We need a floor-standing SCARA robot for the rental fleet, about 600 a year. Customers put one on a packing or assembly line for a few months, run it two shifts a day in dry halls and send it back. Far too many come back with torn cables and hoses, and I want that to stop. It should reach 800 mm, carry 20 kg, have 420 mm of stroke and press parts in with 200 N. Both arm joints should swing at least 130° each way, the shoulder at 300°/s and the elbow at 500°/s. The lift should do 1.5 m/s and the tool 600°/s, with up to 0.8 kg m² on it. It has to return to within 0.03 mm in the plane.

Drawn up, the bare tool shaft must pass over 220 mm fixtures; right down, it must reach 150 mm below the mounting face. The cells leave 1150 mm above that face, and our lifting gear takes 75 kg. Our pedestals have four M14 bolts on a 200 mm square and two 6 mm pins, one 76 mm ahead and 104.5 mm left of centre, the other diagonally opposite. Tools clamp on a 25 h7 end, 30 mm long, with a flat 1 mm deep from 10 to 20 mm above the tip. On the arm, customers plug into a 9-pole and a 15-pole D-sub, two 4 mm and two 6 mm air lines, and a camera network. Our cabinet holds the drives and supplies 220 V, 24 V and 5 V.

The load must stay up when power goes. After six months in store it must still know its position. Fitters need to shorten the shoulder's swing mechanically for narrow cells, and change either arm joint's motor without splitting the arms. Aim for 5,000 euros in parts and assembly, without the cabinet.

---

## What 20 kg at 800 mm asks of the axes

The load alone is 20 × 0.8² = 12.8 kg m² about the shoulder. With arms, tool and rotors I estimate 28 there and 8 about the elbow. I allow the turning axes 0.35 s to reach the brief's speeds, and the lift 1 g.

| Axis | Needed | Drive | Gives |
|---|---|---|---|
| Shoulder | 5.24 / 0.35 × 28 = 419 N m | 1 kW, 80:1 | 480 N m peak, 190 rated |
| Elbow | 8.73 / 0.35 × 8 = 200 N m | 750 W, 50:1 | 216 N m peak, 76 rated |
| Lift | 22 kg × 2 g = 432 N, plus its rotors | 750 W, 25 mm lead | 1600 N peak, 540 rated |
| Roll | 10.5 / 0.35 × 0.8 = 24 N m | 400 W, 25:1 | 40 N m peak, 25 rated |

The shoulder's bearing carries both arms and the load, about 310 N m at rest by estimate. Its crossed rollers allow 849 N m.

## Getting the lines past two joints

Fourteen lines and an earth wire cross each joint, in two 17 mm bundles that are 42 mm across together.

| Question | Option | Verdict |
|---|---|---|
| Harness | Hose arch over the arms | Cheapest, but it is what gets torn off |
| | Through hollow reducers and motors | Needs at least 34 mm of bore, even with the bundles touching; standard servos have solid shafts, and hollow ones strain the price |
| | **Closed bridges round the joints** | Lines stay inside, motors keep solid shafts |
| Lift | Whole arm on a column | About 55 kg × 9.81 = 540 N just to hold, all of the lift's rated force |
| | **Shaft at the nose** | Moves about 22 kg |
| Joint reducers | Planetary, 3 arcmin | 0.7 mm of play at 800 mm |
| | **Strain wave** | No gear backlash |

One C-shaped bridge rises from the base over the shoulder. The other hangs from the outer arm under the elbow. The lines twist on each joint's axis between clamps, with 48 mm bends. Loose fine-stranded cores in thin sleeves bear this better than sheathed cable.

The lower bridge sets the arm's height. Its cover ends 249 mm above the mounting face, beside a shaft tip at 248 mm.

## Joints that come apart from the motor's side

Each strain wave unit runs in oil. At 347°/s the shoulder's input turns at 4627 rpm against 5600 allowed; at 605°/s the elbow's turns at 5042 against 7000. The motors are ordered for these peak speeds, and with a 20 mm journal for the oil seal on each shaft. Once the covers and the motor's plugs are off, motor, turned flange and wave generator leave together after four screws: downward at the shoulder, upward at the elbow.

A soft steel dog on each joint's stop ring runs in a track and stops the shoulder at 147° and the elbow at 148°. The shoulder's ring has seven notches, 30° apart; six are free for a second dog. It cuts one end of the swing to 117°, 87° or 57°.

## One shaft for lift and roll

A 25 mm ball screw spline does both jobs. Its 18 mm bore saves 1.5 kg of moving steel (254 mm² × 745 mm × 7.85 g/cm³). The screw nut is driven 1:1 by two 10 mm belts, side by side. The spline nut has a 10:1 gearhead and 55:22 teeth on two belts of 12.5 mm; 40 N m on its 43.77 mm pitch radius is 914 N, just under the 920 N that both bear together. Each pair is cut from one sleeve, so that its halves pull alike.

Holding 22 kg takes 22 × 9.81 × 0.025 / 2π = 0.9 N m at the screw nut; the lift's brake holds 3.2. A free spline nut would let the shaft screw itself down, so the roll motor has a brake too. A button on the arm releases both; the load then falls, so it needs a warning label.

## Castings for 600 a year

Sand patterns suit this volume; dies for castings this large would weigh on the price. The castings have 1.1° of draft and 2.5 mm of stock on their main machined faces. The base is iron, because its mass doesn't move. The arms are aluminium, because theirs does.

| Pieces | Material | Process |
|---|---|---|
| Base | Cast iron | Sand cast, milled, rear face ground, painted |
| Inner arm, outer arm tray, bridges | A356 | Sand cast, milled, painted |
| Hood, tower, lids, nose cover | PC-ABS | Injection moulded |
| Motor flanges, nut holder, stop carriers, nut pulleys | 6061-T6 | Turned, milled |
| Hood lugs | 6061-T6 | Sawn, milled |
| Motor plates | S235, 7.94 mm | Cut, tapped, zinc plated |
| Panels, covers, harness bracket | DC01, 1.9 and 2.66 mm | Laser cut; bracket bent |
| Stop rings | 42CrMo4 | Cut, ground, milled |
| Stop dogs | S235 | Sawn, milled |
| Shaft collars | C45 | Turned |
| Cable guides | Acetal | Turned |
| Bumpers, buffers | Urethane | Cut from stock |

Servos, reducers, ball screw spline, gearhead, belts, seals and connectors are bought.

## Wiring that survives a service visit

Everything from the cabinet ends on one rear plate, which comes out 150 mm on its service loops. D-subs and air fittings sit on top of the hood; the camera socket is sunk in the outer arm's underside. The encoders are absolute. Two lithium cells back them up, and either holds the position while the other is changed.

## Building and reopening it

1. Build both joint drives on the bench and bolt the reducers to the inner arm.
2. Fit the nuts, drives and belts to the tray, then feed the shaft in from below.
3. Set the inner arm on the base and insert the shoulder's drive, then the outer arm and the elbow's drive; add oil.
4. Fit the bridges, thread and clamp the harness, then close the covers.

The endless belts run round a post of the tray that carries the nut holder, so changing a pair means removing shaft and holder, and for the roll's pair the lift drive too.

## Check against the brief

| Target | Verdict |
|---|---|
| 800 mm, 420 mm | Met |
| 20 kg, 0.8 kg m² | Met on peak torque at shoulder and roll; the elbow's 216 against 200 N m needs its estimated inertia worked out. Both arm joints at once, the same way, need at least 419 + 200 = 619 N m at the shoulder, over its 480, so their ramps must be longer; continuous duty to be worked out and tested |
| 200 N pressing | Met, 540 N rated |
| ±130° | Met joint by joint, ±145°, but not with both at 130° the same way; see below |
| Speeds | Met with motors ordered for up to 5042 rpm and a screw nut for 4320: 347, 605 and 705°/s, 1.8 m/s |
| 0.03 mm | To be tested |
| Over 220 mm, down to −150 mm | Met: 248 and −172 mm |
| 1150 mm, 75 kg | Met: 1029 mm, 67 kg |
| Pedestal, tool end, user lines, cabinet supply | Met: 15.5 mm holes on 200 mm, pins at 76 and 104.5 mm; 25 h7 × 30 mm with flat; both D-subs, four air lines, network; 220, 24 and 5 V |
| No torn lines | Not yet met: robot's own harness enclosed, but customers' leads from panel to tool still run outside, so the outer arm needs a guide for them; see below. Twisting life over two shifts to be tested |
| Load held without power | Met at rest through both brakes and either half of each belt pair; to be tried with one half cut. The drop when power goes at full speed must be worked out |
| Six months' storage | Met: 2.6 Ah / 0.2 mA = 13,000 h from one cell |
| Shorter swing | Not yet met: 30° steps with a second dog, supplied as an extra, but not as a full-speed stop; see below |
| Motor change | Met; the shoulder's needs the robot off its pedestal and the oil drained |
| Dry halls | Met; covers have no gaskets |
| 5,000 euros | Not costed, so quotes are needed before release; solid-shaft servos, sand castings and flat sheet parts serve it |

Trade-offs I accept, except where something is still to be done:

- **Stops.** No dog absorbs a full-speed, full-load impact. The controller slows the joints near their limits, and the guard must allow for this. A narrow cell has no room for that, so the shoulder needs shock-absorbing stops that fitters can move, for 0.5 × 28 × 6.06² = 514 J plus the motor's push; they may widen the base, and must leave the full swing its ±130°. An elbow that breaks its dog folds the tip inward, past √(350² + 450² − 2 × 350 × 450 × cos 32°) = 241 mm from the shoulder's axis, and so away from the guard. But the inner arm then hits the bridge with the lines inside, so this stop too must absorb its 0.5 × 8 × 10.56² = 446 J.
- **Behind the base.** With the shoulder turned back and the elbow folded, the outer arm and its bridge would hit the shoulder bridge and the rear of the base. The controller bars that zone. Whether customers need it is still to be asked; if so, the shoulder bridge and the rear of the base must be reshaped.
- **Long shaft.** Right down, the tip hangs 535 mm below the spline nut, and 10 N sideways bends it about 0.18 mm. The controller must allow fast swings only with the shaft up, and the 0.03 mm be tested right down too.
- **Lift force.** The 1600 N peak at 0.8 m is 1280 N m, beyond the shoulder's bearing, so pressing is limited to 200 N. A tool that strikes a fixture can still draw that peak, so the lift's current limit must come down too.
- **Roll play.** The gearhead's 3 arcmin leave 3 / 2.5 = 1.2 arcmin at the tool.
- **Belts.** The brakes sit behind them, so with a single belt at each nut the load would drop if either broke. That is why they are pairs; at rest the load pulls with only 0.9 N m / 28.65 mm = 31 N at the lift and 0.9 N m / 43.77 mm = 21 N at the roll, which either half can hold. But a half that runs on alone at the roll's peak bears 914 N against its 460 N, and may soon break too. So the roll needs wider belts, or a limit of 460 N × 43.77 mm = 20 N m and a ramp of 0.42 s. This must be tried with one half cut before release, and all halves checked whenever a robot comes back.
- **Customers' leads.** Held at the nose, 414 mm up, a lead needs at least 414 + 172 = 586 mm to follow the tip down. With the shaft up it would hang 210 mm below the tip, among the fixtures. The guide has to hold the leads higher; its place and their loop must be worked out for the full stroke and 360° of turn each way, then tried.
- **Dust.** The shaft's open bore leads into the tower and needs a plug, not drawn yet.

The model that follows doesn't have the new stops or the lead guide yet. Both hold up its release, as do the other open points.

design.py (build123d, millimetres) builds the pieces and their assembly, and ends with product, the parts list, where each made piece names the folder of its shop programs. Its other words: bodies: what moves as one, the first standing still; joins: how the copies of a body hold; joints: a tree, each at 0 in the pose drawn; couples: gears, screws, belts and cables; cables: drawn only; order: each copy with the way it comes from, and how far; show: about six seconds of the product at work; stands: false if it is held, hung or bolted down; mounted: what a wall, door or bench holds; yearly: how many are made in a year; spec: the ratings, loads, sizes and flows of such a product; drives: what moves each axis; tools: tool points with their payload; unit: two parts of one bought reducer or screw; tolerances: datums, sizes and fits that matter, by piece. Part 1 of 5:

FILE: design.py
"""Four-axis SCARA robot with the harness inside: 800 mm reach, 420 mm stroke, 20 kg."""

import math
from collections import namedtuple
from functools import cache

from build123d import *


# Axes, and heights above the mounting face
INNER_LENGTH, OUTER_LENGTH = 350, 450
SHOULDER_RANGE, ELBOW_RANGE, ROLL_RANGE, STROKE = 145, 145, 360, 420
SHOULDER_STOP, ELBOW_STOP = 147, 148
TIP_Z = 248  # tool seat, drawn right up
ARM_Z = 298  # inner arm, underside at the shoulder
TRAY_Z = 404  # outer arm, underside
SHOULDER_SEAM_Z, ELBOW_SEAM_Z = 440, 274  # where the lids meet the bridges
DRAFT = math.tan(math.radians(1.1))  # of the sand castings
STOCK, GRINDING_STOCK = 2.5, 0.45  # on their machined faces
LEAD_IN = 0.5
CLEAR = {3: 3.4, 4: 4.5, 5: 5.5, 6: 6.6, 8: 9, 10: 11}  # ISO 273 medium
PITCH = {3: 0.5, 4: 0.7, 5: 0.8, 6: 1, 8: 1.25, 10: 1.5}
THIN, THICK, PLATE = 1.9, 2.66, 7.94  # sheet gauges
CAP_HEAD = {3: (5.5, 2.5), 4: (7, 3), 5: (8.5, 4), 6: (10, 5), 8: (13, 6), 10: (16, 8)}  # ISO 4762: head, key
SUNK_HEAD, WASHER = {3: (6.72, 2), 5: (11.2, 3)}, {5: (5.3, 10, 1), 6: (6.4, 12, 1.6)}  # ISO 10642: head, key; ISO 7089
SLIP, TIGHT = 0.03, 0.01  # play of pilots and dowels; grip of a pressed dowel
TRUE_RUNNING = 0.02  # of the seats that centre a wave generator in its circular spline
HEAD_SEAT, HEAD_SUNK = {4: 7.5, 5: 10, 6: 11}, 0.5  # DIN 974
TOOLING_D, TOOLING_WELL, TOOLING_SUNK = 5.5, 14, 4  # holes by which a casting is screwed to the mill's plate
GATE_RELIEF, GATE_RUN, GATE_SUNK = 6.35, 6, 0.6  # in the seat of each moulded cover, under what is left of its gate

# Base
FOOT, FOOT_R, FOOT_H, FOOT_RELIEF, FOOT_COVE, FOOT_EDGE = 230, 12, 24, 8, 7, 1.5
PAD_FROM = (66, 77)  # inner corner of the four pads
BOLT_SQUARE, BOLT_HOLE, BOLT_FACE_Z = 200, 15.5, 22
CORNER_FLAT_AT, CORNER_FLAT_R = (106, 136), 50  # within these arcs the foot's corners are sunk to the bolts' face
PIN_D, PIN_AT = 6, [(76, 104.5), (-76, -104.5)]
FOOT_TAP_X, FOOT_TAP_Z, FOOT_TAP_DEPTH = 55, 16, 12  # M8, in both sides
COLUMN_R, COLUMN_TOP, BASE_WALL = 90, 296, 8
BOX_X, BOX_TOP, BOX_SIDE, FLANK_R, FLANK_ANGLE = -198, 289, 80.5, 101, 15
BOX_CHEEK, BOX_EDGE = 56, 1.2  # half width of the rear box's flat top; cast chamfer round its rear face
# The flank's front edge: x, z at the cheek, and x, z at the foot's side
FLANK_EDGE = [(-82, 289, -90, 241), (-46, 281, -68, 234), (2, 254, -48, 214), (52, 200, -8, 174), (64, 138, 14, 121), (64, 80, 36, 71), (65, 46, 53, 43), (72, 2, 76, 2)]
POST_SEAT_Z = 291
USER_TAPS = [(x, y) for x in (-116, -148) for y in (-42, 42)]  # M5 x 10
NAMEPLATE_HOLES, RIVET_HOLE = [(x, z) for x in (-181, -138) for z in (66, 128)], (3, 4)
BASE_FLOOR, BASE_ROOF, REAR_WALL = 22, 275, 10
BOTTOM_HOLE, BOTTOM_SEAT, BOTTOM_SEAT_Z, BOTTOM_PCD = 144, 184, 10.5, 164
REAR_MID_Z, REAR_WINDOW, REAR_PLATE = 140, (116, 214), (144, 242)
REAR_SCREWS = [(u, v) for u in (-65, 65) for v in (-114, -38, 38, 114)]
PLUG_D, PLUG_PITCH, PLUG_L, PLUG_FACE, PLUG_SUNK, PLUG_TAP = 14, 1.5, 10, 17, 2, 12.5  # oil ports, for DIN 906 M14 x 1.5
PLUG_DRILL, PLUG_EDGE, OIL_WAY = 16, 0.6, 7
BASE_PORT_Z = 245

# Inner arm, from its underside at the shoulder
SHOULDER_R, ELBOW_R, WAIST = 93, 84, -22  # the sides leave the round ends at this angle
ARM_PARTING, ARM_BELLY, ARM_BACK, ARM_WALL = 33, 13, 102, 7
SHOULDER_TOP, ELBOW_BOTTOM, ELBOW_TOP = 109, 10, 104
ARM_TUCK, ARM_TUCK_Z = 4, 57  # the side steps in above the parting
ARM_EDGE = [(-95, 107), (20, 107), (55, 104), (90, 99), (150, 96), (230, 96), (290, 99), (330, 102), (440, 102)]  # x, z of the upper edge
ARM_PADS, ARM_PAD, ARM_PAD_FACING = (120, 240), (30, 54), ((36, 60), 10)
SHOULDER_FACE, ELBOW_FACE, WEB = 6, 99, 20  # where the reducers' outputs bear
ARM_PORT_Z = 27  # of the oil ports, from these seats
SHOULDER_MOUTH, ELBOW_MOUTH, PORT_BOSS, PORT_INSIDE = 104, 90, 21, 8
ARM_PAD_TAP = 8
FEEDER_D, FEEDER_R, FEEDER_ANGLES = 32, 70, (-60, 60, 180)  # pillars in the wall, through which the shoulder's web is fed as it freezes
HATCH_X, HATCH_WINDOW, HATCH_PLATE, HATCH_POCKET, HATCH_SEAT, HATCH_FRAME = 180, (92, 74), (114, 98), ((116, 100), 10), 16, 13
HATCH_SCREWS = [(x, y) for x in (-45, 0, 45) for y in (-43, 43)]

# Cable bridges, from the joint's axis and the lid's seam, with x toward the post
Bridge = namedtuple("Bridge", "length head post apex flare pad_z lid_screw_x")
SHOULDER_BRIDGE = Bridge(length=193, head=31, post=SHOULDER_SEAM_Z - POST_SEAT_Z, apex=15, flare=1, pad_z=-16, lid_screw_x=143)
ELBOW_BRIDGE = Bridge(length=200, head=32, post=129, apex=18, flare=0, pad_z=-15, lid_screw_x=156)
BRIDGE_R, BRIDGE_END, BRIDGE_CORNER, BRIDGE_WALL = 83, 45, 14, 5
POST_APEX, POST_FLANGE, POST_COVE = 46, 20, 6  # middle of the post's round edge from its back; thickness of its end; blend at its root
CABLE_BACK, CABLE_SIDE, CABLE_WINDOW = 20, 12.5, (22, 48)  # the two bundles in a post
SCOOP_Z, SCOOP_DEPTH = (-130, -101), 3  # the flats that clear the inner arm at the end of its swing
BRIDGE_PAD, BRIDGE_PAD_Y, BRIDGE_PAD_TAPS = (42, 13), 86.5, 30
LID_H, LID_WALL, LID_SEAT, LID_WELL, LID_INSET = 25, 3, 3.5, 10, 7
LID_PROFILE = [(0, 0, 0), (9, 2.4, 1.6), (17.5, 5.2, 7), (22.8, 8.4, 14), (25, 13.5, 23)]  # z, inset of the sides, inset of the end
LID_SCREW_X = (-12, 69)
GUIDE_D, GUIDE_BORE, GUIDE_FLANGE, GUIDE_PCD, GUIDE_T, GUIDE_BOSS, GUIDE_L, GUIDE_ROUND, GUIDE_PLAY = 64, 56, 86, 75, 4, 10, 16, 2, 0.2
CLIP_X, CLIP_Z, CLIP_PAD = 125, -6, (14, 70)

# Outer arm tray, from the elbow axis and its underside
REAR_R, NOSE_R, SWELL, BEAD = 91, 72, 2, 2.2
TRAY_H, TRAY_WALL, TRAY_FLOOR, TRAY_BOTTOM = 76, 6, 7, (83, 61)
TRAY_CREASE = [(-90, 18), (60, 19), (130, 22), (230, 28), (350, 41), (440, 54), (490, 63), (522, 67)]  # x, z
HOOD_SCREWS = [(42, 79, 23), (162, 76.5, 23), (282, 71.5, 33), (402, 64.5, 48)]  # x, y, z of the seat
HOOD_RECESS = 14
NOSE_PAD, NOSE_PAD_X, NOSE_PAD_Z, NOSE_PAD_TAPS = (39, 15), 515, 10, 25
NOSE_PAD_EDGE = 2  # cast chamfer; facing the pad leaves 0.5 of it
NOSE_BOSS_R, NOSE_BOSS_BACK, NOSE_BOSS_H = 50, 36, 16
UNDER_PAD, UNDER_PAD_AT, UNDER_PAD_H, UNDER_PAD_TAPS = (44, 14), (337, 50), 6, 30
DECK_R, POST_DECK = 80, 11
CAMERA_AT, CAMERA_WELL, CAMERA_BOSS = (233, 55), (24, 10), ((40, 34), 20)  # the network socket, sunk in the underside

# Hood, from the elbow axis and the seam
HOOD_WALL, HOOD_LEAN = 3, 0.043
HOOD_COVE = 2  # how far the rounds inside the shoulder's crease and the collar's rim run along each wall
HOOD_LUG, LUG_FACET, GLUE = (20, 10, 12), (24, 50), 0.14  # on flats inside the rim
TONGUE_T, KEYSEAT_D, KEYSEAT_W, KEYSEAT_DEPTH = 3, 40, 3.2, 1.6  # a lug's tongue, and its seat in the hood's wall
HOOD_SHOULDER = [(-92, 123), (140, 123), (200, 118), (243, 104), (275, 82), (301, 56), (320, 32), (350, 15), (400, 11), (522, 11)]  # x, z
HOOD_EDGE = [(-75, 163), (50, 163), (130, 162), (200, 158.5), (267, 148.5), (338, 126), (400, 98), (450, 77), (485, 60), (503, 50), (517, 44)]  # x, z
HOOD_RIDGE = [(-75, 166), (0, 167), (170, 167), (220, 162.5), (270, 154), (330, 139), (400, 113), (450, 88), (485, 67), (503, 55), (517, 47)]  # x, z
HOOD_TOP = ((0, 72), (452.5, 63.5), -3)
COLLAR_R, COLLAR_BACK, COLLAR_BACK_R, COLLAR_Z, COLLAR_SLOPE, COLLAR_RIM = 52, -65, 31, 184, -0.094, 11
PANEL_X, PANEL, PANEL_R, PANEL_Z, PANEL_WINDOW = 99, (148, 118), 10, 163.5, (122, 84)
PANEL_SCREWS = [(x, y) for x in (-65, 0, 65) for y in (-50, 50)]
PANEL_ROW = 25
LAMP_X, DSUB_X, AIR4_X, AIR6_X = -46, -11, 24, 49

# Tower, from the shaft's axis on the collar's sloping face
TOWER_FLARE, TOWER_TOP, TOWER_SLOPE, TOWER_ROUND, TOWER_WALL, TOWER_STEP = 8, 354, -0.14, 8, 3.2, 1.1
TOWER_DRAFT = math.tan(math.radians(0.65))
TOWER_PANEL = [(-21, 380), (-15, 115), (-10, 84), (7, 66), (23, 56), (46, 44)]  # x, z of the sunk front's edge
TOWER_SCREWS = [(-91.5, 0), (-41, 36.2), (-41, -36.2), (25, 40.5), (25, -40.5)]
TOWER_WELL, TOWER_SEAT = 6.6, 3.5

# Nose cover, from the shaft's axis and the boss of the tray
NOSE_STEP, NOSE_DEPTH, NOSE_LOW_R, NOSE_LOW_BACK, NOSE_WALL, NOSE_COVE = 16, 70, 27, 46, 2.5, 3
NOSE_RING, NOSE_RING_H, NOSE_WELL = 39, 2.5, 8.5  # the ring is the end of the lower bumper
NOSE_HOLE = 45  # the collar follows the bumper into it
NOSE_SCREWS = [(-30, 42.5), (-30, -42.5), (-68, 28), (-68, -28)]

# Hat-type strain wave units in oil, from the circular spline's seat, with z toward the output
Reducer = namedtuple("Reducer", "ratio teeth_d pilot ring_h pcd bolt race out_d out_pcd brim height bore stop lug notches")
SHOULDER_UNIT = Reducer(80, 101.6, 135, 17, 122, 6, 133, 170, 158, 4, 51, 102, SHOULDER_STOP, 0, 7)  # size 40
ELBOW_UNIT = Reducer(50, 81.3, 110, 14, 100, 5, 111, 142, 132, 3.6, 42, 82, ELBOW_STOP, 180, 1)  # size 32
RING_BOLTS, OUT_BOLTS, RING_TAP, OUTPUT_TAP, DOWEL_D, DOWEL_L = 16, 12, {5: 10.5, 6: 13.5}, 13.5, 5, 14
DOWEL_RUN, DOWEL_SUNK = 2, DOWEL_L / 2 + 1  # the slots for the outputs' dowels in the inner arm
UNIT_GAP, CUP_WALL, ROLLER, ROLLER_SUNK = 1, 0.8, 9, 9
DECK, UNIT_PILOT, BACK_LEAD = 21, 5, 1  # of base and tray, between a unit and its motor flange
TRACK_W, TRACK_Z, STOP_Z = 14, -12, 6  # a dog under each stop ring runs in a track of the deck, whose ends are the hard stops
DOG_R, DOG_NOSE, DOG_STEM, DOG_TENON, DOG_PLAY = 72, 12, 21, (16, 3), 0.1  # one dog fits both tracks; the centres of its noses lie so far from its screw
DOG_WAY = 16  # through the track's floor, where the dog stands at the joint's zero
BUFFER_L, BUFFER_PROUD = 10, 2.6  # urethane of 65 Shore D, under each nose
FLANGE_H, FLANGE_RIM, SPIGOT_Z, HEAD_POCKET, CHAMBER_D, CHAMBER_Z = 36, 8, -12, (11, 7), 44, -23.5
SEAL_D, SEAL_W, SEAL_LIP, SEAL_Z = 35, 7, 28, -31  # DIN 3760
SEAL_ENTRY, SEAL_RAMP = 17.7, 20  # DIN 3760: the diameter at which the journal's lead-in starts, and its angle
WEEP, WEEP_R = (6.35, 4.5), 22  # a groove that leads what passes the seal away from the motor
WAVE_Z, WAVE_HUB, WAVE_WASHER = (-12, 10.5), 32, (26, 4.76)
CORD, CORD_GROOVE, SPIGOT_CORD_Z = 2, (2.65, 1.5), -16  # O-rings

# Servo motors, from the flange's face, with the shaft toward +z
Servo = namedtuple("Servo", "square frame brake pilot pcd bolt journal shoulder shaft reach key leads")
SHOULDER_MOTOR = Servo(80, 118, 0, 70, 90, 6, 20, 24, 16, 46, (5, 16), (-1, 0, 0))  # 1 kW
ELBOW_MOTOR = Servo(80, 88, 0, 70, 90, 6, 20, 24, 16, 46, (5, 16), (-1, 0, 0))  # 750 W
LIFT_MOTOR = Servo(80, 78, 30, 70, 90, 6, 20, 3.4, 19, 35, (6, 25), (0, 0, 1))  # 750 W with brake
ROLL_MOTOR = Servo(60, 68, 26, 50, 70, 5, 15, 4, 14, 30, (5, 16), (0, 0, 1))  # 400 W with brake
MOTOR_FLANGE, MOTOR_PILOT, MOTOR_SHIELD, MOTOR_TAP, ENCODER_H = 8, 3, 14, 17, 22
Plug = namedtuple("Plug", "thread out d length")
MOTOR_PLUGS, SOCKET_L = (Plug(17, 12, 21, 40), Plug(12, 9, 14.5, 24)), 8  # power M17, encoder IEC 61076 M12
KEY_SUNK = {5: 3, 6: 3.5}  # DIN 6885
GEARHEAD, GEARHEAD_RATIO = Servo(60, 62, 0, 50, 70, 5, 25, 3.4, 14, 40, (5, 25), None), 10
RING_GEAR, CARRIER_Z, PLANET_Z = 45, -14, (-30, -20)

# Ball screw spline, belts and their mounts, in the tray's heights
SHAFT_D, SHAFT_BORE, SHAFT_LEAD, BALL_R, GROOVE = 25, 18, 25, 2, 1.2
SHAFT_L = 745  # it stays under the tower's roof even if the lower collar crushes its bumper flat
TOOL_SEAT, TOOL_FLAT, TOOL_FLAT_DEPTH, STROKE_MARGIN = 30, (10, 20), 1, 2  # 25 h7
NUT_D, NUT_PILOT, NUT_FLANGE, NUT_FLANGE_T, NUT_PCD, NUT_BOLTS, PULLEY_PCD, PULLEY_BOLTS, PULLEY_SPIGOT = 52, 66, 86, 7, 75, 6, 41, 6, 32
SPLINE_NUT_Z, SPLINE_NUT_L, SPLINE_NUT_END, SCREW_NUT_Z, SCREW_NUT_L, NUT_RING = -41, 71, 40, 71, 55, 18
STOP_D, STOP_HUB, STOP_H, STOP_RING, STOP_SLIT, STOP_SCREW_R, STOP_SEAT, COLLAR_TURN = 43, 35, 29.4, 14, 1.5, 17, 4, -90
BUMPER, BUMPER_BORE, BUMPER_SUNK = 12, 26.5, 1  # urethane of 90 Shore A
CAP_D, CAP_BORE, CAP_ROOF, CAP_GAP, SLEEVE_D, SLEEVE_BORE, SLEEVE_RIM, CAP_FLANGE = 64, 54, 9, 1.5, 46, 41.5, 89, 5  # they carry the bumpers, clear of the turning nuts
CIRCLIP_T, CIRCLIP_GROOVE, CIRCLIP_B, CIRCLIP_LUG, CIRCLIP_GAP = 2, (23.9, 2.15), 4.4, 6.4, 4.2  # DIN 471 25 x 2
HOLDER_D, HOLDER_T, HOLDER_PCD, HOLDER_DOWEL_ANGLE, HOLDER_TAP = 127, 20, 115, 72, 14.5
BELT_PITCH, BELT_LAND, BELT_BACK, TOOTH_H, TOOTH_R, TOOTH_ROOT = 5, 0.57, 1.17, 2.06, 1.49, 0.43  # HTD 5M belt, ISO 13050
BELT_GAP = 0.5  # between the two belts of a stage, either of which holds the load at rest
GROOVE_H, GROOVE_R, GROOVE_FLARE, GROOVE_TIP = 2.16, 1.56, 6, 0.48  # HTD 5M pulley, ISO 13050
Stage = namedtuple("Stage", "nut_teeth motor_teeth belt_teeth width z seat plate_x plate_y slots tension_y")
LIFT_STAGE = Stage(36, 36, 92, 20, 56, 71, (-41, 44), 61, (26, 47), 56)
ROLL_STAGE = Stage(55, 22, 126, 25, 24.5, 42, (-35, 33), 48, (20, 40), 50)
PULLEY_H, PULLEY_CUP, PULLEY_WEB, PULLEY_HUB, PULLEY_RIM, PULLEY_BORE = 27, 72, 8, 8, 1, 27
PULLEY_PILOT, PULLEY_SUNK, HUB_WALL, HUB_SCREW_R, HUB_SLIT = 3, 4.5, 9, 4.2, 1
PLATE_R, SLOT_TRAVEL, TENSION_GAP, TENSION_LUG, TENSION_SLOT, TENSION_TAP = 2, 3, 4, 8, 5, 12
SEAT_WIDTH, SEAT_PAST, SEAT_R, LUG_FACING, LUG_RUN, LUG_DEPTH = 16, 2, 5, 6.35, 4.5, 4.5  # faced on the ribs, under the motor plates, and behind the lugs
BRACKET_X, BRACKET_Z, BRACKET, BRACKET_FOOT, BRACKET_BEND, BRACKET_SEAT = 167.7, 24, (116, 88), 30, 3, 16
BRACKET_SCREWS, BRACKET_CLIP_Z, KEY_HOLE = [(-20, 30), (-20, -30)], 40, 8

# Harness, and the plates where it ends
BUNDLE_D, BUNDLE_BEND, JOINT_BEND, LOOP_BEND, BUNDLE_BOW = 17, 30, 48, 26, 14
REAR_PULL, REAR_LOOP_X, REAR_SPLAY, SIDE_LOOP_Y = 150, -95, 0.4, 61  # the connector plate comes out so far on the service loops of its leads
CLIP_W, CLIP_T, CLIP_LINER = 12, 0.8, 1.5  # DIN 3016
CLIP_BOLT = {BUNDLE_D: 15.5}  # from the loop's axis
ARM_CLIP_Z, BOARD_STANDOFF, STANDOFF_D = 76, 12, 4.2
CLINCH = {4: (5.4, 7.9), 5: (6.4, 8.7)}  # self-clinching nuts: shank, body
UNION = {4: 12, 6: 14}  # tube: thread of its bulkhead union
DSUB = {9: (31, 25, 17, 20.5), 15: (39, 33.3, 25, 28.8)}  # IEC 60807: flange, screws, shell, cut-out for rear mounting
DSUB_H, DSUB_CUT_H, DSUB_FLANGE, DSUB_BACK, JACK_H, JACK_L = 8.4, 11.4, 4, 12, 3.5, 6
LAMP_THREAD, NETWORK_THREAD, NETWORK_PITCH, MAIN_THREAD, PANEL_PLAY, LENS_D = 16, 16, 1.5, 36, 0.3, 10.5
UNION_L, SOCKET_BACK, LAMP_BACK, PANEL_NUT, LUG_REACH, LUG_H = 20, 18, 26, 3, 9, 10
EARTH_BOSS, EARTH_TAP, EARTH_WASHER, EARTH_SLOT = 18, 10, (5.1, 9.2, 1.2), 318  # DIN 127 B; the wire's place in its bundle
BASE_EARTH_AT, ARM_EARTH_AT, TRAY_EARTH_X, PANEL_EARTH = (-125, 45, 42), (34, 82), (120, 100), (DSUB_X, 0)  # the inner arm's two lie either side of the hatch's middle
EARTH_ROW, EARTH_PITCH, EARTH_SPLIT = (48, -44), 15, 32  # of the connector plate's studs; where a motor's earth core leaves its sleeve, behind the socket
CELL = (14.3, 50.3)  # IEC AA
CELL_HOLDER, CELL_BAY, CELL_FLOOR, CELL_WALL, CELL_CLIP, CELL_SCREW_X, CELL_ROW = (58, 17, 15), 14.8, 2.5, 1.5, (12, 0.4), 15, 9.5
CELL_HATCH, CELL_WINDOW, CELL_PLATE, CELL_COVER_SCREWS = (0, 86), (76, 39), (104, 48), [(-46, 0), (46, 0)]
REAR_AIR = {4: [(-13, 50), (13, 50)], 6: [(-39, 50), (39, 50)]}
REAR_DSUB, REAR_NETWORK, REAR_POWER, REAR_SIGNAL, REAR_EARTH = {9: (-34, 22), 15: (34, 22)}, (0, 22), (28, -78), (-28, -78), (0, -99)
REAR_BOARD = (0, -22)
BOARD, BOARD_R, BOARD_T, HEADER_H, BOARD_HOLES = (68, 54), 3, 1.6, 0.5, [(x, y) for x in (-29, 29) for y in (-22, 22)]
BOARD_ENCODERS, BOARD_TRUNK, BOARD_CELLS = [(x, y) for y in (21, 11) for x in (-11, 11)], (0, -21), [(-26, 0), (26, 0)]

# Places that follow from the sizes
REACH = INNER_LENGTH + OUTER_LENGTH
HOOD_Z = TRAY_Z + TRAY_H
SHOULDER_UNIT_Z = ARM_Z + SHOULDER_FACE - SHOULDER_UNIT.height
ELBOW_UNIT_Z = ARM_Z + ELBOW_FACE + ELBOW_UNIT.height
BASE_DECK = SHOULDER_UNIT_Z - DECK - STOCK
TRAY_SEAT = ELBOW_UNIT_Z - TRAY_Z
ELBOW_DECK = TRAY_SEAT + DECK + STOCK
DECK_PORT_Z = BASE_PORT_Z - SHOULDER_UNIT_Z
DOG_W, DOG_H = TRACK_W - 2 * UNIT_GAP, STOP_Z - TRACK_Z - UNIT_GAP
TRAY_POST_SEAT = ELBOW_SEAM_Z + ELBOW_BRIDGE.post - TRAY_Z
SPLINE_NUT_TOP = SPLINE_NUT_Z + SPLINE_NUT_L + NOSE_BOSS_H
SCREW_NUT_TOP = TRAY_H + HOLDER_T - SCREW_NUT_Z
CAP_H = SCREW_NUT_L - SCREW_NUT_TOP - NUT_FLANGE_T + CAP_GAP + CAP_ROOF
SLEEVE_H = NOSE_DEPTH + NOSE_RING_H - NUT_FLANGE_T - BUMPER + BUMPER_SUNK
UPPER_STOP_Z = HOOD_Z + HOLDER_T + NUT_FLANGE_T + CAP_H - BUMPER_SUNK + BUMPER + STROKE + STROKE_MARGIN


UP = (Align.CENTER, Align.CENTER, Align.MIN)
DOWN = (Align.CENTER, Align.CENTER, Align.MAX)


def polar(r, angle, x=0, y=0):
    return x + r * math.cos(math.radians(angle)), y + r * math.sin(math.radians(angle))


def bolt_circle(pcd, count, start=0, x=0):
    return [polar(pcd / 2, start + k * 360 / count, x) for k in range(count)]


def both_sides(points):
    return [(x, side * y, *rest) for x, y, *rest in points for side in (1, -1)]


def at_height(points, z):
    return Locations(*[(p[0], p[1], z) for p in points])


def along(table, x):
    """The value at x of a smooth curve through a table, without overshoot."""
    rates = [(b[1] - a[1]) / (b[0] - a[0]) for a, b in zip(table, table[1:])]
    slopes = [rates[0], *(2 * p * q / (p + q) if p * q > 0 else 0 for p, q in zip(rates, rates[1:])), rates[-1]]
    k = max(0, min(len(rates) - 1, sum(row[0] <= x for row in table) - 1))
    (x0, a), (x1, b) = table[k], table[k + 1]
    t, h = (x - x0) / (x1 - x0), x1 - x0
    return (1 + 2 * t) * (1 - t) ** 2 * a + t * (1 - t) ** 2 * h * slopes[k] + t * t * (3 - 2 * t) * b + t * t * (t - 1) * h * slopes[k + 1]


# A sculpted body is lofted through rings. A ring is a list of spans, each a curve from t = 0 to 1.
def arc_span(x, y, r, start, end):
    return lambda t: Vector(*polar(r, start + (end - start) * t, x, y))


def bow_span(p, leave, q, arrive):
    u, v = (Vector(*polar((q - p).length, a)) for a in (leave, arrive))
    return lambda t: p * ((1 + 2 * t) * (1 - t) ** 2) + u * (t * (1 - t) ** 2) + q * (t * t * (3 - 2 * t)) + v * (t * t * (t - 1))


def other_side(span):
    return lambda t: (lambda p: Vector(p.X, -p.Y, p.Z))(span(1 - t))


def egg(back, nose, swell=0, inset=0):
    """Two circles (x, r) on the x axis, joined by sides that swell out, or are waisted, by an angle."""
    lean = math.degrees(math.asin((back[1] - nose[1]) / (nose[0] - back[0])))
    a, b = lean - swell, lean + swell
    rear, front = arc_span(back[0], 0, back[1] - inset, 90 - a, 270 + a), arc_span(nose[0], 0, nose[1] - inset, b - 90, 90 - b)
    side = bow_span(rear(1), a, front(0), b)
    return [rear, side, front, other_side(side)]


def wedge(back, end, inset=0, end_inset=None):
    """A circle (x, r), with straight sides to a square end with round corners."""
    x, y, r = end - BRIDGE_CORNER, BRIDGE_END - BRIDGE_CORNER, BRIDGE_CORNER - inset
    if r < 8:
        x, y, r = x + r - 8, y + r - 8, 8
    if end_inset is not None:
        x += inset - end_inset
    a = math.degrees(math.asin((back[1] - inset - r) / math.hypot(x - back[0], y)) - math.atan2(y, x - back[0]))
    rear, corner = arc_span(back[0], 0, back[1] - inset, 90 - a, 270 + a), arc_span(x, -y, r, a - 90, 0)
    side, tip = bow_span(rear(1), a, corner(0), a), bow_span(corner(1), 90, other_side(corner)(0), 90)
    return [rear, side, corner, tip, other_side(corner), other_side(side)]


def lifted(ring, z):
    """The ring at height z, a number or a function of x and y."""
    return [lambda t, span=span: (lambda p: Vector(p.X, p.Y, z(p.X, p.Y) if callable(z) else z))(span(t)) for span in ring]


def mixed(first, second, how):
    """A ring whose every point is made from the matching points of two others."""
    return [lambda t, a=a, b=b: how(a(t), b(t)) for a, b in zip(first, second)]


def coved(before, corner, after, run):
    """The bands that round off a ring at which two straight bands meet, so far along each."""
    start, end = (mixed(corner, other, lambda p, q: p + (q - p).normalized() * run) for other in (before, after))
    chord = mixed(start, end, lambda p, q: (p + q) / 2)
    return [start, (mixed(corner, chord, lambda p, q: (p + q) / 2), end)]


def ring_wire(ring, steps=8):
    ways = lambda span: [(span(t + 1e-5) - span(t - 1e-5)) / (2e-5 * steps) for t in (0, 1)]
    return Wire([Edge.make_spline([span(k / steps) for k in range(steps + 1)], ways(span), parameters=list(range(steps + 1)), scale=False) for span in ring])


def lofted(*bands, steps=8):
    """A solid through rings, flat at both ends. Each band goes on from the last ring: straight to one ring, or smoothly through a tuple of them."""
    last = ring_wire(bands[0], steps)
    faces = [Face(last)]
    for band in bands[1:]:
        wires = [last, *(ring_wire(ring, steps) for ring in (band if isinstance(band, tuple) else [band]))]
        faces += Shell.make_loft(wires, ruled=len(wires) == 2).faces()
        last = wires[-1]
    return Solid(Shell([*faces, Face(last)]))


def side_of_ring(ring, x):
    """The point of a ring's +y half that lies at x, and the way into it from there."""
    span = next(s for s in ring if min(s(0).X, s(0.5).X, s(1).X) - 1e-6 <= x <= max(s(0).X, s(1).X) and max(s(0).Y, s(1).Y) > 0)
    t = min((k / 2000 for k in range(2001) if span(k / 2000).Y >= 0), key=lambda t: abs(span(t).X - x))
    way = (span(t + 1e-4) - span(t - 1e-4)).normalized()
    return span(t), Vector(-way.Y, way.X)


def drafted_post(x, y, r, z0, z1):
    """A round boss that has the radius r at its free end z1, and grows toward its root z0."""
    low, high = sorted((z0, z1))
    radii = [r + abs(z - z1) * DRAFT for z in (low, high)]
    return Solid.make_cone(*radii, high - low, Plane((x, y, low)))


def drafted_block(x, y, size, r, z0, z1, draft=DRAFT):
    """The same for a pad with round corners."""
    def outline(z):
        grow = abs(z - z1) * draft
        face = Face.make_rect(size[0] + 2 * grow, size[1] + 2 * grow, Plane((x, y, z)))
        return face.fillet_2d(min(r, min(size) / 2 - 0.2) + grow, face.vertices()).outer_wire()
    return Solid.make_loft([outline(z0), outline(z1)], ruled=True)


def turned(profile, x=0):
    """A body of revolution about z from (r, z) points."""
    return Solid.revolve(Face(Wire.make_polygon([(x + r, 0, z) for r, z in profile])), 360, Axis((x, 0, 0), (0, 0, 1)))


def drill_depth(size, depth):
    return depth + 4 * PITCH[size]


def thread_hole(size, depth):
    """A blind thread down from z = 0, at its major diameter, then the rest of the drilled hole."""
    core, deep = (size - PITCH[size]) / 2, drill_depth(size, depth)
    return turned([(0, 0.5), (size / 2, 0.5), (size / 2, -depth), (core, -depth), (core, -deep), (0, -deep - 0.6 * core)])


def tapped(size, depth):
    add(thread_hole(size, depth), mode=Mode.SUBTRACT)


def bored(d, z0, z1, x=0, lead=LEAD_IN):
    """A bore that opens at z0, with its lead-in, and ends at z1."""
    way = math.copysign(1, z1 - z0)
    return turned([(0, z0 - way), (d / 2 + lead, z0 - way), (d / 2 + lead, z0), (d / 2, z0 + way * lead), (d / 2, z1), (0, z1)], x)


def facing(point, way):
    """A location at point whose z axis points that way."""
    return Location(Plane(origin=point, z_dir=way))


def beyond(z, way=1, r=1000, x=0):
    """The stock that facing takes off: all above z, or below it, within r of x."""
    return Solid.make_cylinder(r, 12, Plane((x, 0, z if way > 0 else z - 12)))


def on(points, z, frame=Location()):
    """The places at height z over points of a frame."""
    return [frame * Pos(p[0], p[1], z) for p in points]


def looking_down(points, z, frame=Location()):
    """The same, turned over: for holes and screws that come from below."""
    return [place * Rot(180, 0, 0) for place in on(points, z, frame)]


def under(points, z):
    return Locations(*looking_down(points, z))


def spot_faced(d, hole, above, below):
    """Screw seats at the current locations: a flat of diameter d, and the clearance hole under it."""
    add(turned([(0, above), (d / 2, above), (d / 2, 0), (hole / 2, 0), (hole / 2, -below), (0, -below)]), mode=Mode.SUBTRACT)


def dowel_hole(d, depth):
    """A blind reamed hole down from z = 0, with its lead-in."""
    core = (d - 0.2) / 2
    return turned([(0, 0.5), (d / 2 + 0.3, 0.5), (d / 2 + 0.3, 0), (d / 2, -0.3), (d / 2, -depth), (core, -depth), (core, -depth - 1.5), (0, -depth - 1.5 - 0.6 * core)])


def dowel_slot():
    """A dowel's slot along y, down from the current location, with a lead-in at its middle."""
    r = (DOWEL_D + SLIP) / 2
    with BuildPart(mode=Mode.PRIVATE) as slot:
        with BuildSketch():
            SlotCenterToCenter(DOWEL_RUN, 2 * r, rotation=90)
        extrude(amount=-DOWEL_SUNK)
        add(turned([(0, 0), (r + 0.3, 0), (0, -r - 0.3)]))
    add(slot.part, mode=Mode.SUBTRACT)


def gate_relief(x, z, way=1):
    """A shallow notch in the edge of a seat that lies at x and z, and looks that way along z."""
    return drafted_block(x, 0, (GATE_RELIEF, GATE_RELIEF + GATE_RUN), GATE_RELIEF / 2, z + way * GATE_SUNK, z - way * GATE_SUNK)


Holes = namedtuple("Holes", "name places d depth")


def hole_patterns(threads, dowels):
    add([shape(h.d, h.depth).moved(place) for shape, patterns in ((thread_hole, threads), (dowel_hole, dowels)) for h in patterns for place in h.places], mode=Mode.SUBTRACT)


def slot_solid(x, y, width, run, z0, z1):
    """A milled slot whose round end is centred on x, y; it runs outward along y."""
    with BuildSketch(Plane.XY.offset(z0)) as outline:
        with Locations((x, y + math.copysign(run / 2, y))):
            SlotCenterToCenter(run, width, rotation=90)
    return Solid.extrude(outline.sketch.face(), (0, 0, z1 - z0))


def step_drilled(*steps):
    """A hole down from the current location, each step a diameter and a depth that ends in the drill's point."""
    add([turned([(0, 5), (d / 2, 5), (d / 2, -depth), (0, -depth - 0.3 * d)]) for d, depth in steps], mode=Mode.SUBTRACT)


def oil_port(depth):
    """Countersunk recess, fine thread and drilled way down from the current location."""
    add(turned([(0, PLUG_SUNK - PLUG_EDGE - 1), (PLUG_FACE / 2 - 1, PLUG_SUNK - PLUG_EDGE - 1), (PLUG_FACE / 2 + PLUG_EDGE + 1, PLUG_SUNK + 1), (0, PLUG_SUNK + 1)]), mode=Mode.SUBTRACT)
    step_drilled((PLUG_FACE, 0), (PLUG_D - PLUG_PITCH, PLUG_DRILL), (OIL_WAY, depth))
    Cylinder(PLUG_D / 2, PLUG_TAP, align=DOWN, mode=Mode.SUBTRACT)


def ring_solid(bore, d, z0, z1):
    return turned([(bore / 2, z0), (d / 2, z0), (d / 2, z1), (bore / 2, z1)])


def foot_bolts():
    return both_sides([(side * BOLT_SQUARE / 2, BOLT_SQUARE / 2) for side in (1, -1)])


def ring_bolts(unit):
    return bolt_circle(unit.pcd, RING_BOLTS, 180 / RING_BOLTS)


def flange_bolts(unit):
    """Between the ring bolts, and beside the motor."""
    return both_sides(bolt_circle(unit.pcd, 2, 360 / RING_BOLTS))


def output_bolts(unit):
    return bolt_circle(unit.out_pcd, OUT_BOLTS, 180 / OUT_BOLTS)


def output_dowel(unit):
    return [(0, unit.out_pcd / 2)]


def well_d(unit):
    return unit.out_d + 2 * UNIT_GAP


def flange_d(unit):
    return unit.pcd + 2 * FLANGE_RIM


def track_r(unit):
    return (well_d(unit) - TRACK_W) / 2


def dog_points(run):
    """The two points of the dog's arc that lie so far from its screw."""
    return both_sides([polar(DOG_R, math.degrees(run / DOG_R), -DOG_R)])


def dog_angle(unit, run):
    """How far round the joint's axis they lie from the screw."""
    x, y = dog_points(run)[0]
    return math.degrees(math.atan2(y, track_r(unit) + x))


def track_half(unit):
    """The dog's steel noses meet the track's ends at the joint's hard stop."""
    return unit.stop + dog_angle(unit, DOG_NOSE) - math.degrees(UNIT_GAP / track_r(unit))


def notch_angles(unit):
    """Of a stop ring's notches, between the output screws, about the one on -x."""
    return [180 + (k - unit.notches // 2) * 360 / OUT_BOLTS for k in range(unit.notches)]


def output_head_z(unit):
    return STOP_Z + unit.bolt + HEAD_SUNK


def motor_bolts(motor):
    return bolt_circle(motor.pcd, 4, 45)


def nut_bolts(x=0):
    return bolt_circle(NUT_PCD, NUT_BOLTS, 30, x)


def pulley_bolts():
    return bolt_circle(PULLEY_PCD, PULLEY_BOLTS)


def holder_bolts(x=0):
    return bolt_circle(HOLDER_PCD, 5, 180, x)


def holder_dowels(x=0):
    return both_sides([polar(HOLDER_PCD / 2, HOLDER_DOWEL_ANGLE, x)])


def guide_bolts():
    return bolt_circle(GUIDE_PCD, 3, 60)


def bottom_screws():
    return bolt_circle(BOTTOM_PCD, 6)


def floor_posts():
    """In the tray: two for the harness bracket, and two for the earth screws."""
    return [*[(BRACKET_X + x, y) for x, y in BRACKET_SCREWS], *[(x, 0) for x in TRAY_EARTH_X]]


def under_pad_taps():
    return both_sides([(UNDER_PAD_AT[0] + side * UNDER_PAD_TAPS / 2, UNDER_PAD_AT[1]) for side in (1, -1)])


def clip_bolts(x):
    return both_sides([(x, CABLE_SIDE + CLIP_BOLT[BUNDLE_D])])


def rear_earths():
    """The connector plate's studs: the supply's, the four motors', and those of the wires to the base and to the arms."""
    u, v = EARTH_ROW
    return [REAR_EARTH, *[(side * u, v + k * EARTH_PITCH) for side, count in ((1, 4), (-1, 2)) for k in range(count)]]


def clip_height(d):
    return d / 2 + CLIP_LINER + CLIP_T


def pitch_r(teeth):
    return teeth * BELT_PITCH / (2 * math.pi)


def belt_centres(stage):
    """The distance of the pulleys' axes at which the belt is tight."""
    large, small = pitch_r(stage.nut_teeth), pitch_r(stage.motor_teeth)
    centres = stage.belt_teeth * BELT_PITCH / 3
    for _ in range(20):
        a = math.asin((large - small) / centres)
        centres = (stage.belt_teeth * BELT_PITCH - large * (math.pi + 2 * a) - small * (math.pi - 2 * a)) / (2 * math.cos(a))
    return centres


def stage_x(stage):
    return OUTER_LENGTH - belt_centres(stage)


def plate_bolts(stage, x=0):
    return both_sides([(x + side * stage.slots[0], stage.slots[1]) for side in (-1, 1)])


def lug_x(stage):
    """The face of the tray's lugs on which a plate's tension screws bear."""
    return stage_x(stage) + stage.plate_x[0] - TENSION_GAP - TENSION_LUG


# ---------------------------------------------------------------- base
def column_r(z):
    return COLUMN_R + (COLUMN_TOP - z) * DRAFT


def flank_ring(z, inset, rear):
    inset += (z - FOOT_RELIEF) * DRAFT
    nose = arc_span(0, 0, FLANK_R - inset, -90 - FLANK_ANGLE, 90 + FLANK_ANGLE)
    corner = Vector(rear, inset - BOX_SIDE)
    side = bow_span(corner, 0.5, nose(0), -FLANK_ANGLE * 1.15)
    return lifted([side, nose, other_side(side), bow_span(other_side(side)(1), -90, corner, -90)], z)


def flank_limit(inset):
    """What the rear box's sloping shoulders and swept front edge leave standing."""
    def section(y, outer):
        edge = [Vector(row[2 * outer] - inset * k / 5, y, row[2 * outer + 1] - inset * (1.4 - k / 5)) for k, row in enumerate(FLANK_EDGE)]
        back = [Vector(BOX_X - 20, y, edge[-1].Z), Vector(BOX_X - 20, y, edge[0].Z)]
        curve = Edge.make_spline(edge, parameters=list(range(len(edge))))
        return Wire([curve, Edge.make_line(edge[-1], back[0]), Edge.make_line(*back), Edge.make_line(back[1], edge[0])])
    wide = FLANK_R + 5
    return Solid.make_loft([section(-wide, 1), section(-BOX_CHEEK, 0), section(BOX_CHEEK, 0), section(wide, 1)], ruled=True)


def post_ring(b, inset=0):
    return wedge((b.length - POST_APEX, b.apex), b.length, inset)


def post_screws(b):
    return [(b.length - POST_APEX, 0), *both_sides([(b.length - BRIDGE_CORNER, BRIDGE_END - BRIDGE_CORNER)])]


def post_dowels(b):
    return both_sides([(b.length - POST_APEX + 7, 13)])


@cache
def base_outside():
    """The base as it is cast, with the stock on its machined faces."""
    rear, top = BOX_X - GRINDING_STOCK, POST_SEAT_Z + STOCK
    cove = [(FOOT_H - 0.3 + FOOT_COVE * (1 - math.cos(a)), FOOT_COVE * (1 - math.sin(a)) - 0.3) for a in map(math.radians, (12, 38, 64, 90))]
    with BuildPart() as foot:
        add(drafted_block(0, 0, (FOOT - 0.6, FOOT - 0.6), FOOT_R, FOOT_RELIEF, FOOT_H))
        fillet(foot.faces().sort_by(Axis.Z)[-1].edges(), FOOT_EDGE)
    with BuildPart() as flank_cove:
        rings = [flank_ring(z, -out, BOX_X) for z, out in cove]
        add(lofted(rings[0], tuple(rings[1:])))
        add(drafted_block(0, 0, (FOOT - 5, FOOT - 5), FOOT_R, FOOT_RELIEF, 2 * FOOT_H), mode=Mode.INTERSECT)
        add(flank_limit(0.2), mode=Mode.INTERSECT)
    with BuildPart() as column_cove:
        with BuildSketch(Plane.XZ):
            with BuildLine():
                edge = [(column_r(z) + out, z) for z, out in cove]
                ThreePointArc(edge[0], edge[1], edge[-1])
                Polyline(edge[-1], (0, edge[-1][1]), (0, edge[0][1]), edge[0])
            make_face()
        revolve(axis=Axis.Z)
    corners = lambda x, y: both_sides([(x, y), (-x, y)])
    with BuildPart() as pads:
        add([drafted_block(x, y, (FOOT / 2, FOOT / 2), FOOT_R, FOOT_RELIEF, -STOCK) for x, y in corners(*[p + FOOT / 4 for p in PAD_FROM])])
        add(drafted_block(0, 0, (FOOT - 0.6, FOOT - 0.6), FOOT_R - 0.1, FOOT_RELIEF, -STOCK), mode=Mode.INTERSECT)
    with BuildPart() as base:
        add(lofted(flank_ring(FOOT_RELIEF, 0, rear), flank_ring(COLUMN_TOP, 0, rear)))
        add(flank_limit(0), mode=Mode.INTERSECT)
        chamfer(base.faces().sort_by(Axis.X)[0].edges().sort_by(Axis.Z)[1:], BOX_EDGE)
        add(drafted_post(0, 0, COLUMN_R - STOCK * DRAFT, FOOT_RELIEF, COLUMN_TOP + STOCK))
        add([foot.part, column_cove.part, flank_cove.part, pads.part])
        add([drafted_post(x, y, CORNER_FLAT_R, FOOT_H + FOOT_COVE, BOLT_FACE_Z) for x, y in corners(*CORNER_FLAT_AT)], mode=Mode.SUBTRACT)
        seat = lofted(lifted(post_ring(SHOULDER_BRIDGE, -3.6), BOX_TOP - 3), lifted(post_ring(SHOULDER_BRIDGE, -3.4), top))
        add(seat, rotation=(0, 0, 180))
        for x, y in both_sides([((USER_TAPS[0][0] + USER_TAPS[2][0]) / 2, USER_TAPS[1][1])]):
            add(drafted_block(x, y, (50, 19), 5, BOX_TOP - 3, top))
    return base.part


@cache
def base_inside():
    with BuildPart() as room:
        add(lofted(flank_ring(BASE_FLOOR, BASE_WALL, BOX_X + REAR_WALL), flank_ring(BASE_ROOF, BASE_WALL, BOX_X + REAR_WALL)))
        add(flank_limit(BASE_WALL + 1), mode=Mode.INTERSECT)
        add(turned([(0, BASE_DECK), (COLUMN_R + 2, BASE_DECK), (COLUMN_R + 2, COLUMN_TOP), (0, COLUMN_TOP)]), mode=Mode.SUBTRACT)
        add(turned([(0, BASE_FLOOR), (column_r(BASE_FLOOR) - BASE_WALL, BASE_FLOOR), (column_r(BASE_DECK - 8) - BASE_WALL, BASE_DECK - 8), (COLUMN_R - 15, BASE_DECK), (0, BASE_DECK)]))
    return room.part


# ---------------------------------------------------------------- inner arm
def arm_ring(inset, z):
    return lifted(egg((0, SHOULDER_R), (INNER_LENGTH, ELBOW_R), WAIST, inset), z)


def arm_side(z, inset=0):
    """The ring of the arm's side at z, a number or a function of x."""
    def ring(wide, narrow):
        high = z(wide.X) if callable(z) else z
        tuck = ARM_TUCK * along([(-95, 1), (40, 1), (290, 0), (440, 0)], wide.X) * min(1, max(0, (high - ARM_PARTING) / (ARM_TUCK_Z - ARM_PARTING)))
        p = wide + (narrow - wide) * (inset + tuck + abs(high - ARM_PARTING) * DRAFT)
        return Vector(p.X, p.Y, high)
    return mixed(arm_ring(0, 0), arm_ring(1, 0), ring)

def arm_blend(x, r, reach, z_face, z_body):
    """A round end's flat face, with the cone that runs out into the arm."""
    way = math.copysign(1, z_face - z_body)
    beyond = z_body - way
    return turned([(0, z_face + way * STOCK), (r - 2, z_face + way * STOCK), (r, z_face), (reach + (reach - r) / abs(z_face - z_body), beyond), (0, beyond)], x)


@cache
def arm_outside():
    edge, top = arm_side(lambda x: along(ARM_EDGE, x)), SHOULDER_TOP + STOCK + 1
    crown = mixed(edge, mixed(arm_ring(1, 0), arm_ring(0, 0), lambda p, q: p - q), lambda p, inward: Vector(p.X, p.Y, top) + inward * (top - p.Z) * 0.9)
    with BuildPart() as limit:
        with Locations((INNER_LENGTH / 2, 0, ARM_BELLY)):
            Box(2 * INNER_LENGTH, INNER_LENGTH, ARM_BACK - ARM_BELLY, align=UP)
        add(arm_blend(0, SHOULDER_R + 3, 120, 0, ARM_BELLY))
        add(arm_blend(0, SHOULDER_R - 3, 130, SHOULDER_TOP, ARM_BACK))
        add(arm_blend(INNER_LENGTH, ELBOW_R + 3, 112, ELBOW_BOTTOM, ARM_BELLY))
        add(arm_blend(INNER_LENGTH, ELBOW_R + 3, 100, ELBOW_TOP, ARM_BACK))
    with BuildPart() as arm:
        add(lofted(arm_side(-STOCK - 1), arm_side(ARM_PARTING), arm_side(ARM_TUCK_Z), edge, crown, steps=12))
        add(limit.part, mode=Mode.INTERSECT)
        for x in ARM_PADS:
            add(drafted_block(x, 0, ARM_PAD, 6, ARM_BACK - 2, ELBOW_TOP + STOCK))
    return arm.part


# ---------------------------------------------------------------- cable bridges and their lids
def bridge_ring(b, inset, z):
    return lifted(wedge((0, BRIDGE_R), b.length, inset), z)


def lid_screws(b):
    outline = wedge((0, BRIDGE_R), b.length)
    spots = [p + inward * LID_INSET for p, inward in (side_of_ring(outline, x) for x in (*LID_SCREW_X, b.lid_screw_x))]
    return [(LID_INSET - BRIDGE_R, 0), *both_sides([(round(p.X, 1), round(p.Y, 1)) for p in spots])]


def post_inset(b, z):
    """The post is widest at its foot if it flares; else it goes on with the head's draft."""
    top = b.head * DRAFT + 1.8
    return top - (top + b.flare - 1) * (-z - b.head) / (b.post - b.head) if b.flare else top + (-z - b.head) * DRAFT


def scoops(b, wall=0):
    """The flats in the post's two flanks, or with a wall what stands behind them."""
    z = sum(SCOOP_Z) / 2
    for flank in lifted(post_ring(b, post_inset(b, z) + SCOOP_DEPTH), z)[1::4]:
        way = flank(1) - flank(0)
        yield drafted_block(0, 0, (2 * way.length, SCOOP_Z[1] - SCOOP_Z[0] + wall), 1, 2 * BRIDGE_WALL, 0, 1).moved(Location(Plane(origin=flank(0.5), x_dir=way, z_dir=(way.Y, -way.X, 0)).offset(-wall)))


@cache
def bridge_outside(b):
    low = b.head * DRAFT
    with BuildPart() as cove:
        rings = [lifted(post_ring(b, post_inset(b, -b.head) + 0.4 - POST_COVE * (1 - math.sin(a))), 0.4 - b.head - POST_COVE * (1 - math.cos(a))) for a in map(math.radians, (12, 38, 64, 90))]
        add(lofted(rings[0], tuple(rings[1:])))
        add(lofted(bridge_ring(b, low + 3, -b.head - POST_COVE), bridge_ring(b, low + 2.6, 1 - b.head)), mode=Mode.INTERSECT)
    with BuildPart() as bridge:
        add(lofted(bridge_ring(b, low + 1.5, -b.head), bridge_ring(b, low, 1.5 - b.head), bridge_ring(b, -STOCK * DRAFT, STOCK)))
        add(lofted(*[lifted(post_ring(b, post_inset(b, z)), z) for z in (-b.post - STOCK, 4 - b.head)]))
        add(cove.part)
        with BuildSketch(Plane.XZ.offset(-BRIDGE_PAD_Y - 1.5)):
            with Locations((0, b.pad_z)):
                SlotOverall(*BRIDGE_PAD)
        extrude(amount=2 * BRIDGE_PAD_Y + 3)
        if b.flare:
            add(list(scoops(b)), mode=Mode.SUBTRACT)
    return bridge.part


def lid_body(b, wall):
    rows = [(z * (LID_H - wall) / LID_H, side + wall * (1 - 0.4 * z / LID_H), end + wall * (1 - 0.5 * z / LID_H)) for z, side, end in LID_PROFILE]
    rings = [lifted(wedge((0, BRIDGE_R), b.length, side, end), z) for z, side, end in rows]
    return lofted(rings[0], tuple(rings[1:]))


# ---------------------------------------------------------------- outer arm
def rim_ring(inset, z):
    return lifted(egg((0, REAR_R), (OUTER_LENGTH, NOSE_R), SWELL, inset), z)


def tray_side(z, inset=0):
    """The tray's upper side at z, a number or a function of x: it leans in most round the elbow."""
    def ring(wide, narrow):
        high = z(wide.X) if callable(z) else z
        p = wide + (narrow - wide) * (TRAY_H - 5 - high) * along([(-92, 0.075), (100, 0.07), (522, 0.04)], wide.X)
        return Vector(p.X, p.Y, high)
    return mixed(rim_ring(BEAD + inset, 0), rim_ring(BEAD + inset + 1, 0), ring)


def tray_bottom(inset, z):
    return lifted(egg((0, TRAY_BOTTOM[0]), (OUTER_LENGTH, TRAY_BOTTOM[1]), SWELL - 0.8, inset), z)


def nose_ring(r, back, z, x=0):
    return lifted(egg((x - back, r), (x, r)), z)


@cache
def tray_outside():
    with BuildPart() as nose_pad:
        with BuildSketch(Plane.YZ.offset(NOSE_PAD_X + 1.5)):
            with Locations((0, NOSE_PAD_Z)):
                SlotOverall(*NOSE_PAD)
        extrude(amount=-14)
        chamfer(nose_pad.faces().sort_by(Axis.X)[-1].edges(), NOSE_PAD_EDGE)
    with BuildPart() as tray:
        add(lofted(tray_bottom(1, 0), tray_bottom(-0.1, 1.2), tray_side(lambda x: along(TRAY_CREASE, x)), tray_side(TRAY_H - 5), rim_ring(0.15, TRAY_H - 3.5), rim_ring(0, TRAY_H + STOCK), steps=12))
        add(lofted(nose_ring(NOSE_BOSS_R - 0.1, NOSE_BOSS_BACK, -NOSE_BOSS_H - STOCK, OUTER_LENGTH), nose_ring(NOSE_BOSS_R + 0.3, NOSE_BOSS_BACK, 1, OUTER_LENGTH)))
        for x, y in both_sides([UNDER_PAD_AT]):
            add(drafted_block(x, y, UNDER_PAD, 6, 1, -UNDER_PAD_H - STOCK))
        seat = TRAY_Z - ELBOW_SEAM_Z - ELBOW_BRIDGE.post
        add(lofted(lifted(post_ring(ELBOW_BRIDGE, 1.2), -seat - STOCK), lifted(post_ring(ELBOW_BRIDGE, 1.1), 1)))
        add(nose_pad.part)
    return tray.part


def collar_ring(inset, x=0):
    return egg((x + COLLAR_BACK, COLLAR_BACK_R), (x, COLLAR_R), 0, inset)


def collar_face(x, y=0):
    return COLLAR_Z + COLLAR_SLOPE * (x - OUTER_LENGTH)


@cache
def hood_body(wall):
    """The hood's skin, or with its wall the room inside: bead, lower side, shoulder, upper side, roof, blend and collar."""
    low, outer_foot, outer_edge = 6, rim_ring(BEAD, 0), egg(*HOOD_TOP)
    foot, edge = rim_ring(BEAD + wall, 0), egg(*HOOD_TOP, wall)
    outer, inner = mixed(outer_foot, outer_edge, lambda p, q: (p, q)), mixed(foot, edge, lambda p, q: (p, q))

    def side(share):
        def point(skin, own):
            crease, top = along(HOOD_SHOULDER, skin[0].X), along(HOOD_EDGE, skin[1].X)
            blend = crease + along([(-92, 10), (150, 12), (290, 24), (350, 14), (400, 8), (522, 8)], skin[0].X)
            z = crease if share is None else blend + (top - blend) * share
            s, run = (z - low) / (top - low), (skin[1] - skin[0]).length
            p = own[0] + (own[1] - own[0]) * (min(HOOD_LEAN * (z - low) / run, 0.6 * s) if share is None else 0.45 * s + 0.55 * s * s)
            return Vector(p.X, p.Y, z - wall * (0.3 + (share or 0) * along([(-92, 0.3), (300, 0.3), (450, 0.85), (522, 0.5)], skin[1].X)))
        return mixed(outer, inner, point)

    def roof(x, y):
        crown, brow = along(HOOD_RIDGE, x), along(HOOD_EDGE, x) + 2
        return crown - (crown - brow) * (y / along([(-75, 70), (0, 70), (230, 59), (450, 61.5), (522, 61.5)], x)) ** 2 - wall * along([(-75, 1), (300, 1.05), (450, 1.05), (522, 1.2)], x)

    brow = lifted(egg(*HOOD_TOP, wall * 0.7 + 2), roof)
    root = lifted(egg((OUTER_LENGTH + COLLAR_BACK - 12, 52 - wall * 0.7), (OUTER_LENGTH + 2, 60 - wall * 0.7)), roof)
    top = lifted(collar_ring(wall, OUTER_LENGTH), lambda x, y: collar_face(x) - wall)
    outward = mixed(top, collar_ring(wall - 1, OUTER_LENGTH), lambda p, q: (p, Vector(q.X - p.X, q.Y - p.Y)))

    def blend(t):
        def point(start, end):
            high = start.Z + along([(310, 24), (400, 36), (450, 30), (520, 30)], start.X)
            head = Vector(end[0].X, end[0].Y, high) + end[1] * (end[0].Z - high) * 0.022
            knee = Vector(head.X, head.Y, 0) + end[1] * 0.8
            knee += Vector(0, 0, min(roof(knee.X, knee.Y) + 2, high - 12))
            return start * (1 - t) ** 2 + knee * (2 * t * (1 - t)) + head * t * t
        return mixed(root, outward, point)

    def inward(s):
        def point(p, q):
            between = p + (q - p) * s
            return Vector(between.X, between.Y * (1 - math.sin(math.pi * s) * abs(q.X - p.X) / 2000))
        return lifted(mixed(brow, root, point), roof)

    deck = tuple(inward(s) for s in (0.2, 0.4, 0.6, 0.8))
    bead = [rim_ring(0, 0), rim_ring(0.15, 3.5)] if not wall else [rim_ring(BEAD + wall - 0.7, 0)]
    skirt, crease, rim = lifted(foot, low - wall * 0.3), [side(None)], [top]
    if wall:
        crease, rim = coved(skirt, side(None), side(0), HOOD_COVE), coved(blend(1), top, lifted(collar_ring(COLLAR_RIM, OUTER_LENGTH), lambda x, y: collar_face(x) - wall), HOOD_COVE)
    return lofted(*bead, skirt, *crease, side(0), (side(0.35), side(0.7), side(1)), brow, (*deck, root), tuple(blend(t) for t in (0.25, 0.5, 0.75, 1)), *rim, steps=18)


def tower_body(inset):
    """The tower's skin, or a smaller one: foot, flare, shaft and rounded top."""
    foot = lambda more, z: lifted(collar_ring(inset + more), lambda x, y: COLLAR_SLOPE * x + z)
    head = lambda more, z: lifted(collar_ring(inset + TOWER_FLARE + (TOWER_TOP - 30) * TOWER_DRAFT + more), lambda x, y: TOWER_TOP + TOWER_SLOPE * x + z)
    r = TOWER_ROUND - inset
    turn = tuple(head(r * (1 - math.cos(a)), r * math.sin(a) - TOWER_ROUND) for a in map(math.radians, (25, 50, 70, 86)))
    return lofted(foot(0.3, 0), foot(0.5, 2), (foot(4.5, 5.5), foot(7.2, 12), foot(TOWER_FLARE, 24)), head(0, -TOWER_ROUND), turn)


@cache
def tower_outside():
    with BuildPart() as sunk:
        with BuildSketch(Plane.XZ):
            with BuildLine():
                Line(*TOWER_PANEL[:2])
                Spline(*TOWER_PANEL[1:], tangents=[(0.03, -1), (1, -0.5)])
                Polyline(TOWER_PANEL[-1], (TOWER_PANEL[-1][0], TOWER_PANEL[0][1]), TOWER_PANEL[0])
            make_face()
        extrude(amount=COLLAR_R, both=True)
        add(tower_body(TOWER_STEP), mode=Mode.SUBTRACT)
    with BuildPart() as tower:
        add(tower_body(0))
        add(sunk.part, mode=Mode.SUBTRACT)
    return tower.part


def nose_body(wall):
    step, low = lambda more, z: nose_ring(NOSE_BOSS_R - wall - more, NOSE_BOSS_BACK, z), lambda more, z: nose_ring(NOSE_LOW_R - wall - more, NOSE_LOW_BACK, z)
    cove = [low(NOSE_COVE * (math.cos(a) - math.cos(math.radians(5))), wall - NOSE_STEP - NOSE_COVE * (math.sin(math.radians(80)) - math.sin(a))) for a in map(math.radians, (5, 30, 55, 80))]
    return lofted(low(2.3, wall - NOSE_DEPTH), low(0.8, wall + 1.5 - NOSE_DEPTH), cove[0], tuple(cove[1:]), step(1.3, wall - NOSE_STEP), step(0.3, wall + 1 - NOSE_STEP), step(0, 0))


# ================================================================ castings
REAR_FACE = Location(Plane(origin=(BOX_X, 0, REAR_MID_Z), x_dir=(0, -1, 0), z_dir=(-1, 0, 0)))
BASE_EARTH = Location(Plane(origin=BASE_EARTH_AT, x_dir=(0, -1, 0), z_dir=(-1, 0, 0)))
# In each arm the earth wire comes in at the first screw and goes on from the second
ARM_EARTHS = [Location((HATCH_X + side * ARM_EARTH_AT[0], 0, ARM_EARTH_AT[1]), (0, 180, 0)) for side in (-1, 1)]
TRAY_EARTHS = [Location((x, 0, BRACKET_Z), (0, 0, turn)) for x, turn in zip(TRAY_EARTH_X, (0, 180))]
NOSE_FACE = Location(Plane(origin=(NOSE_PAD_X, 0, NOSE_PAD_Z), x_dir=(0, 1, 0), z_dir=(1, 0, 0)))
CAMERA_SEAT = Location((*CAMERA_AT, CAMERA_WELL[1]), (180, 0, 0))
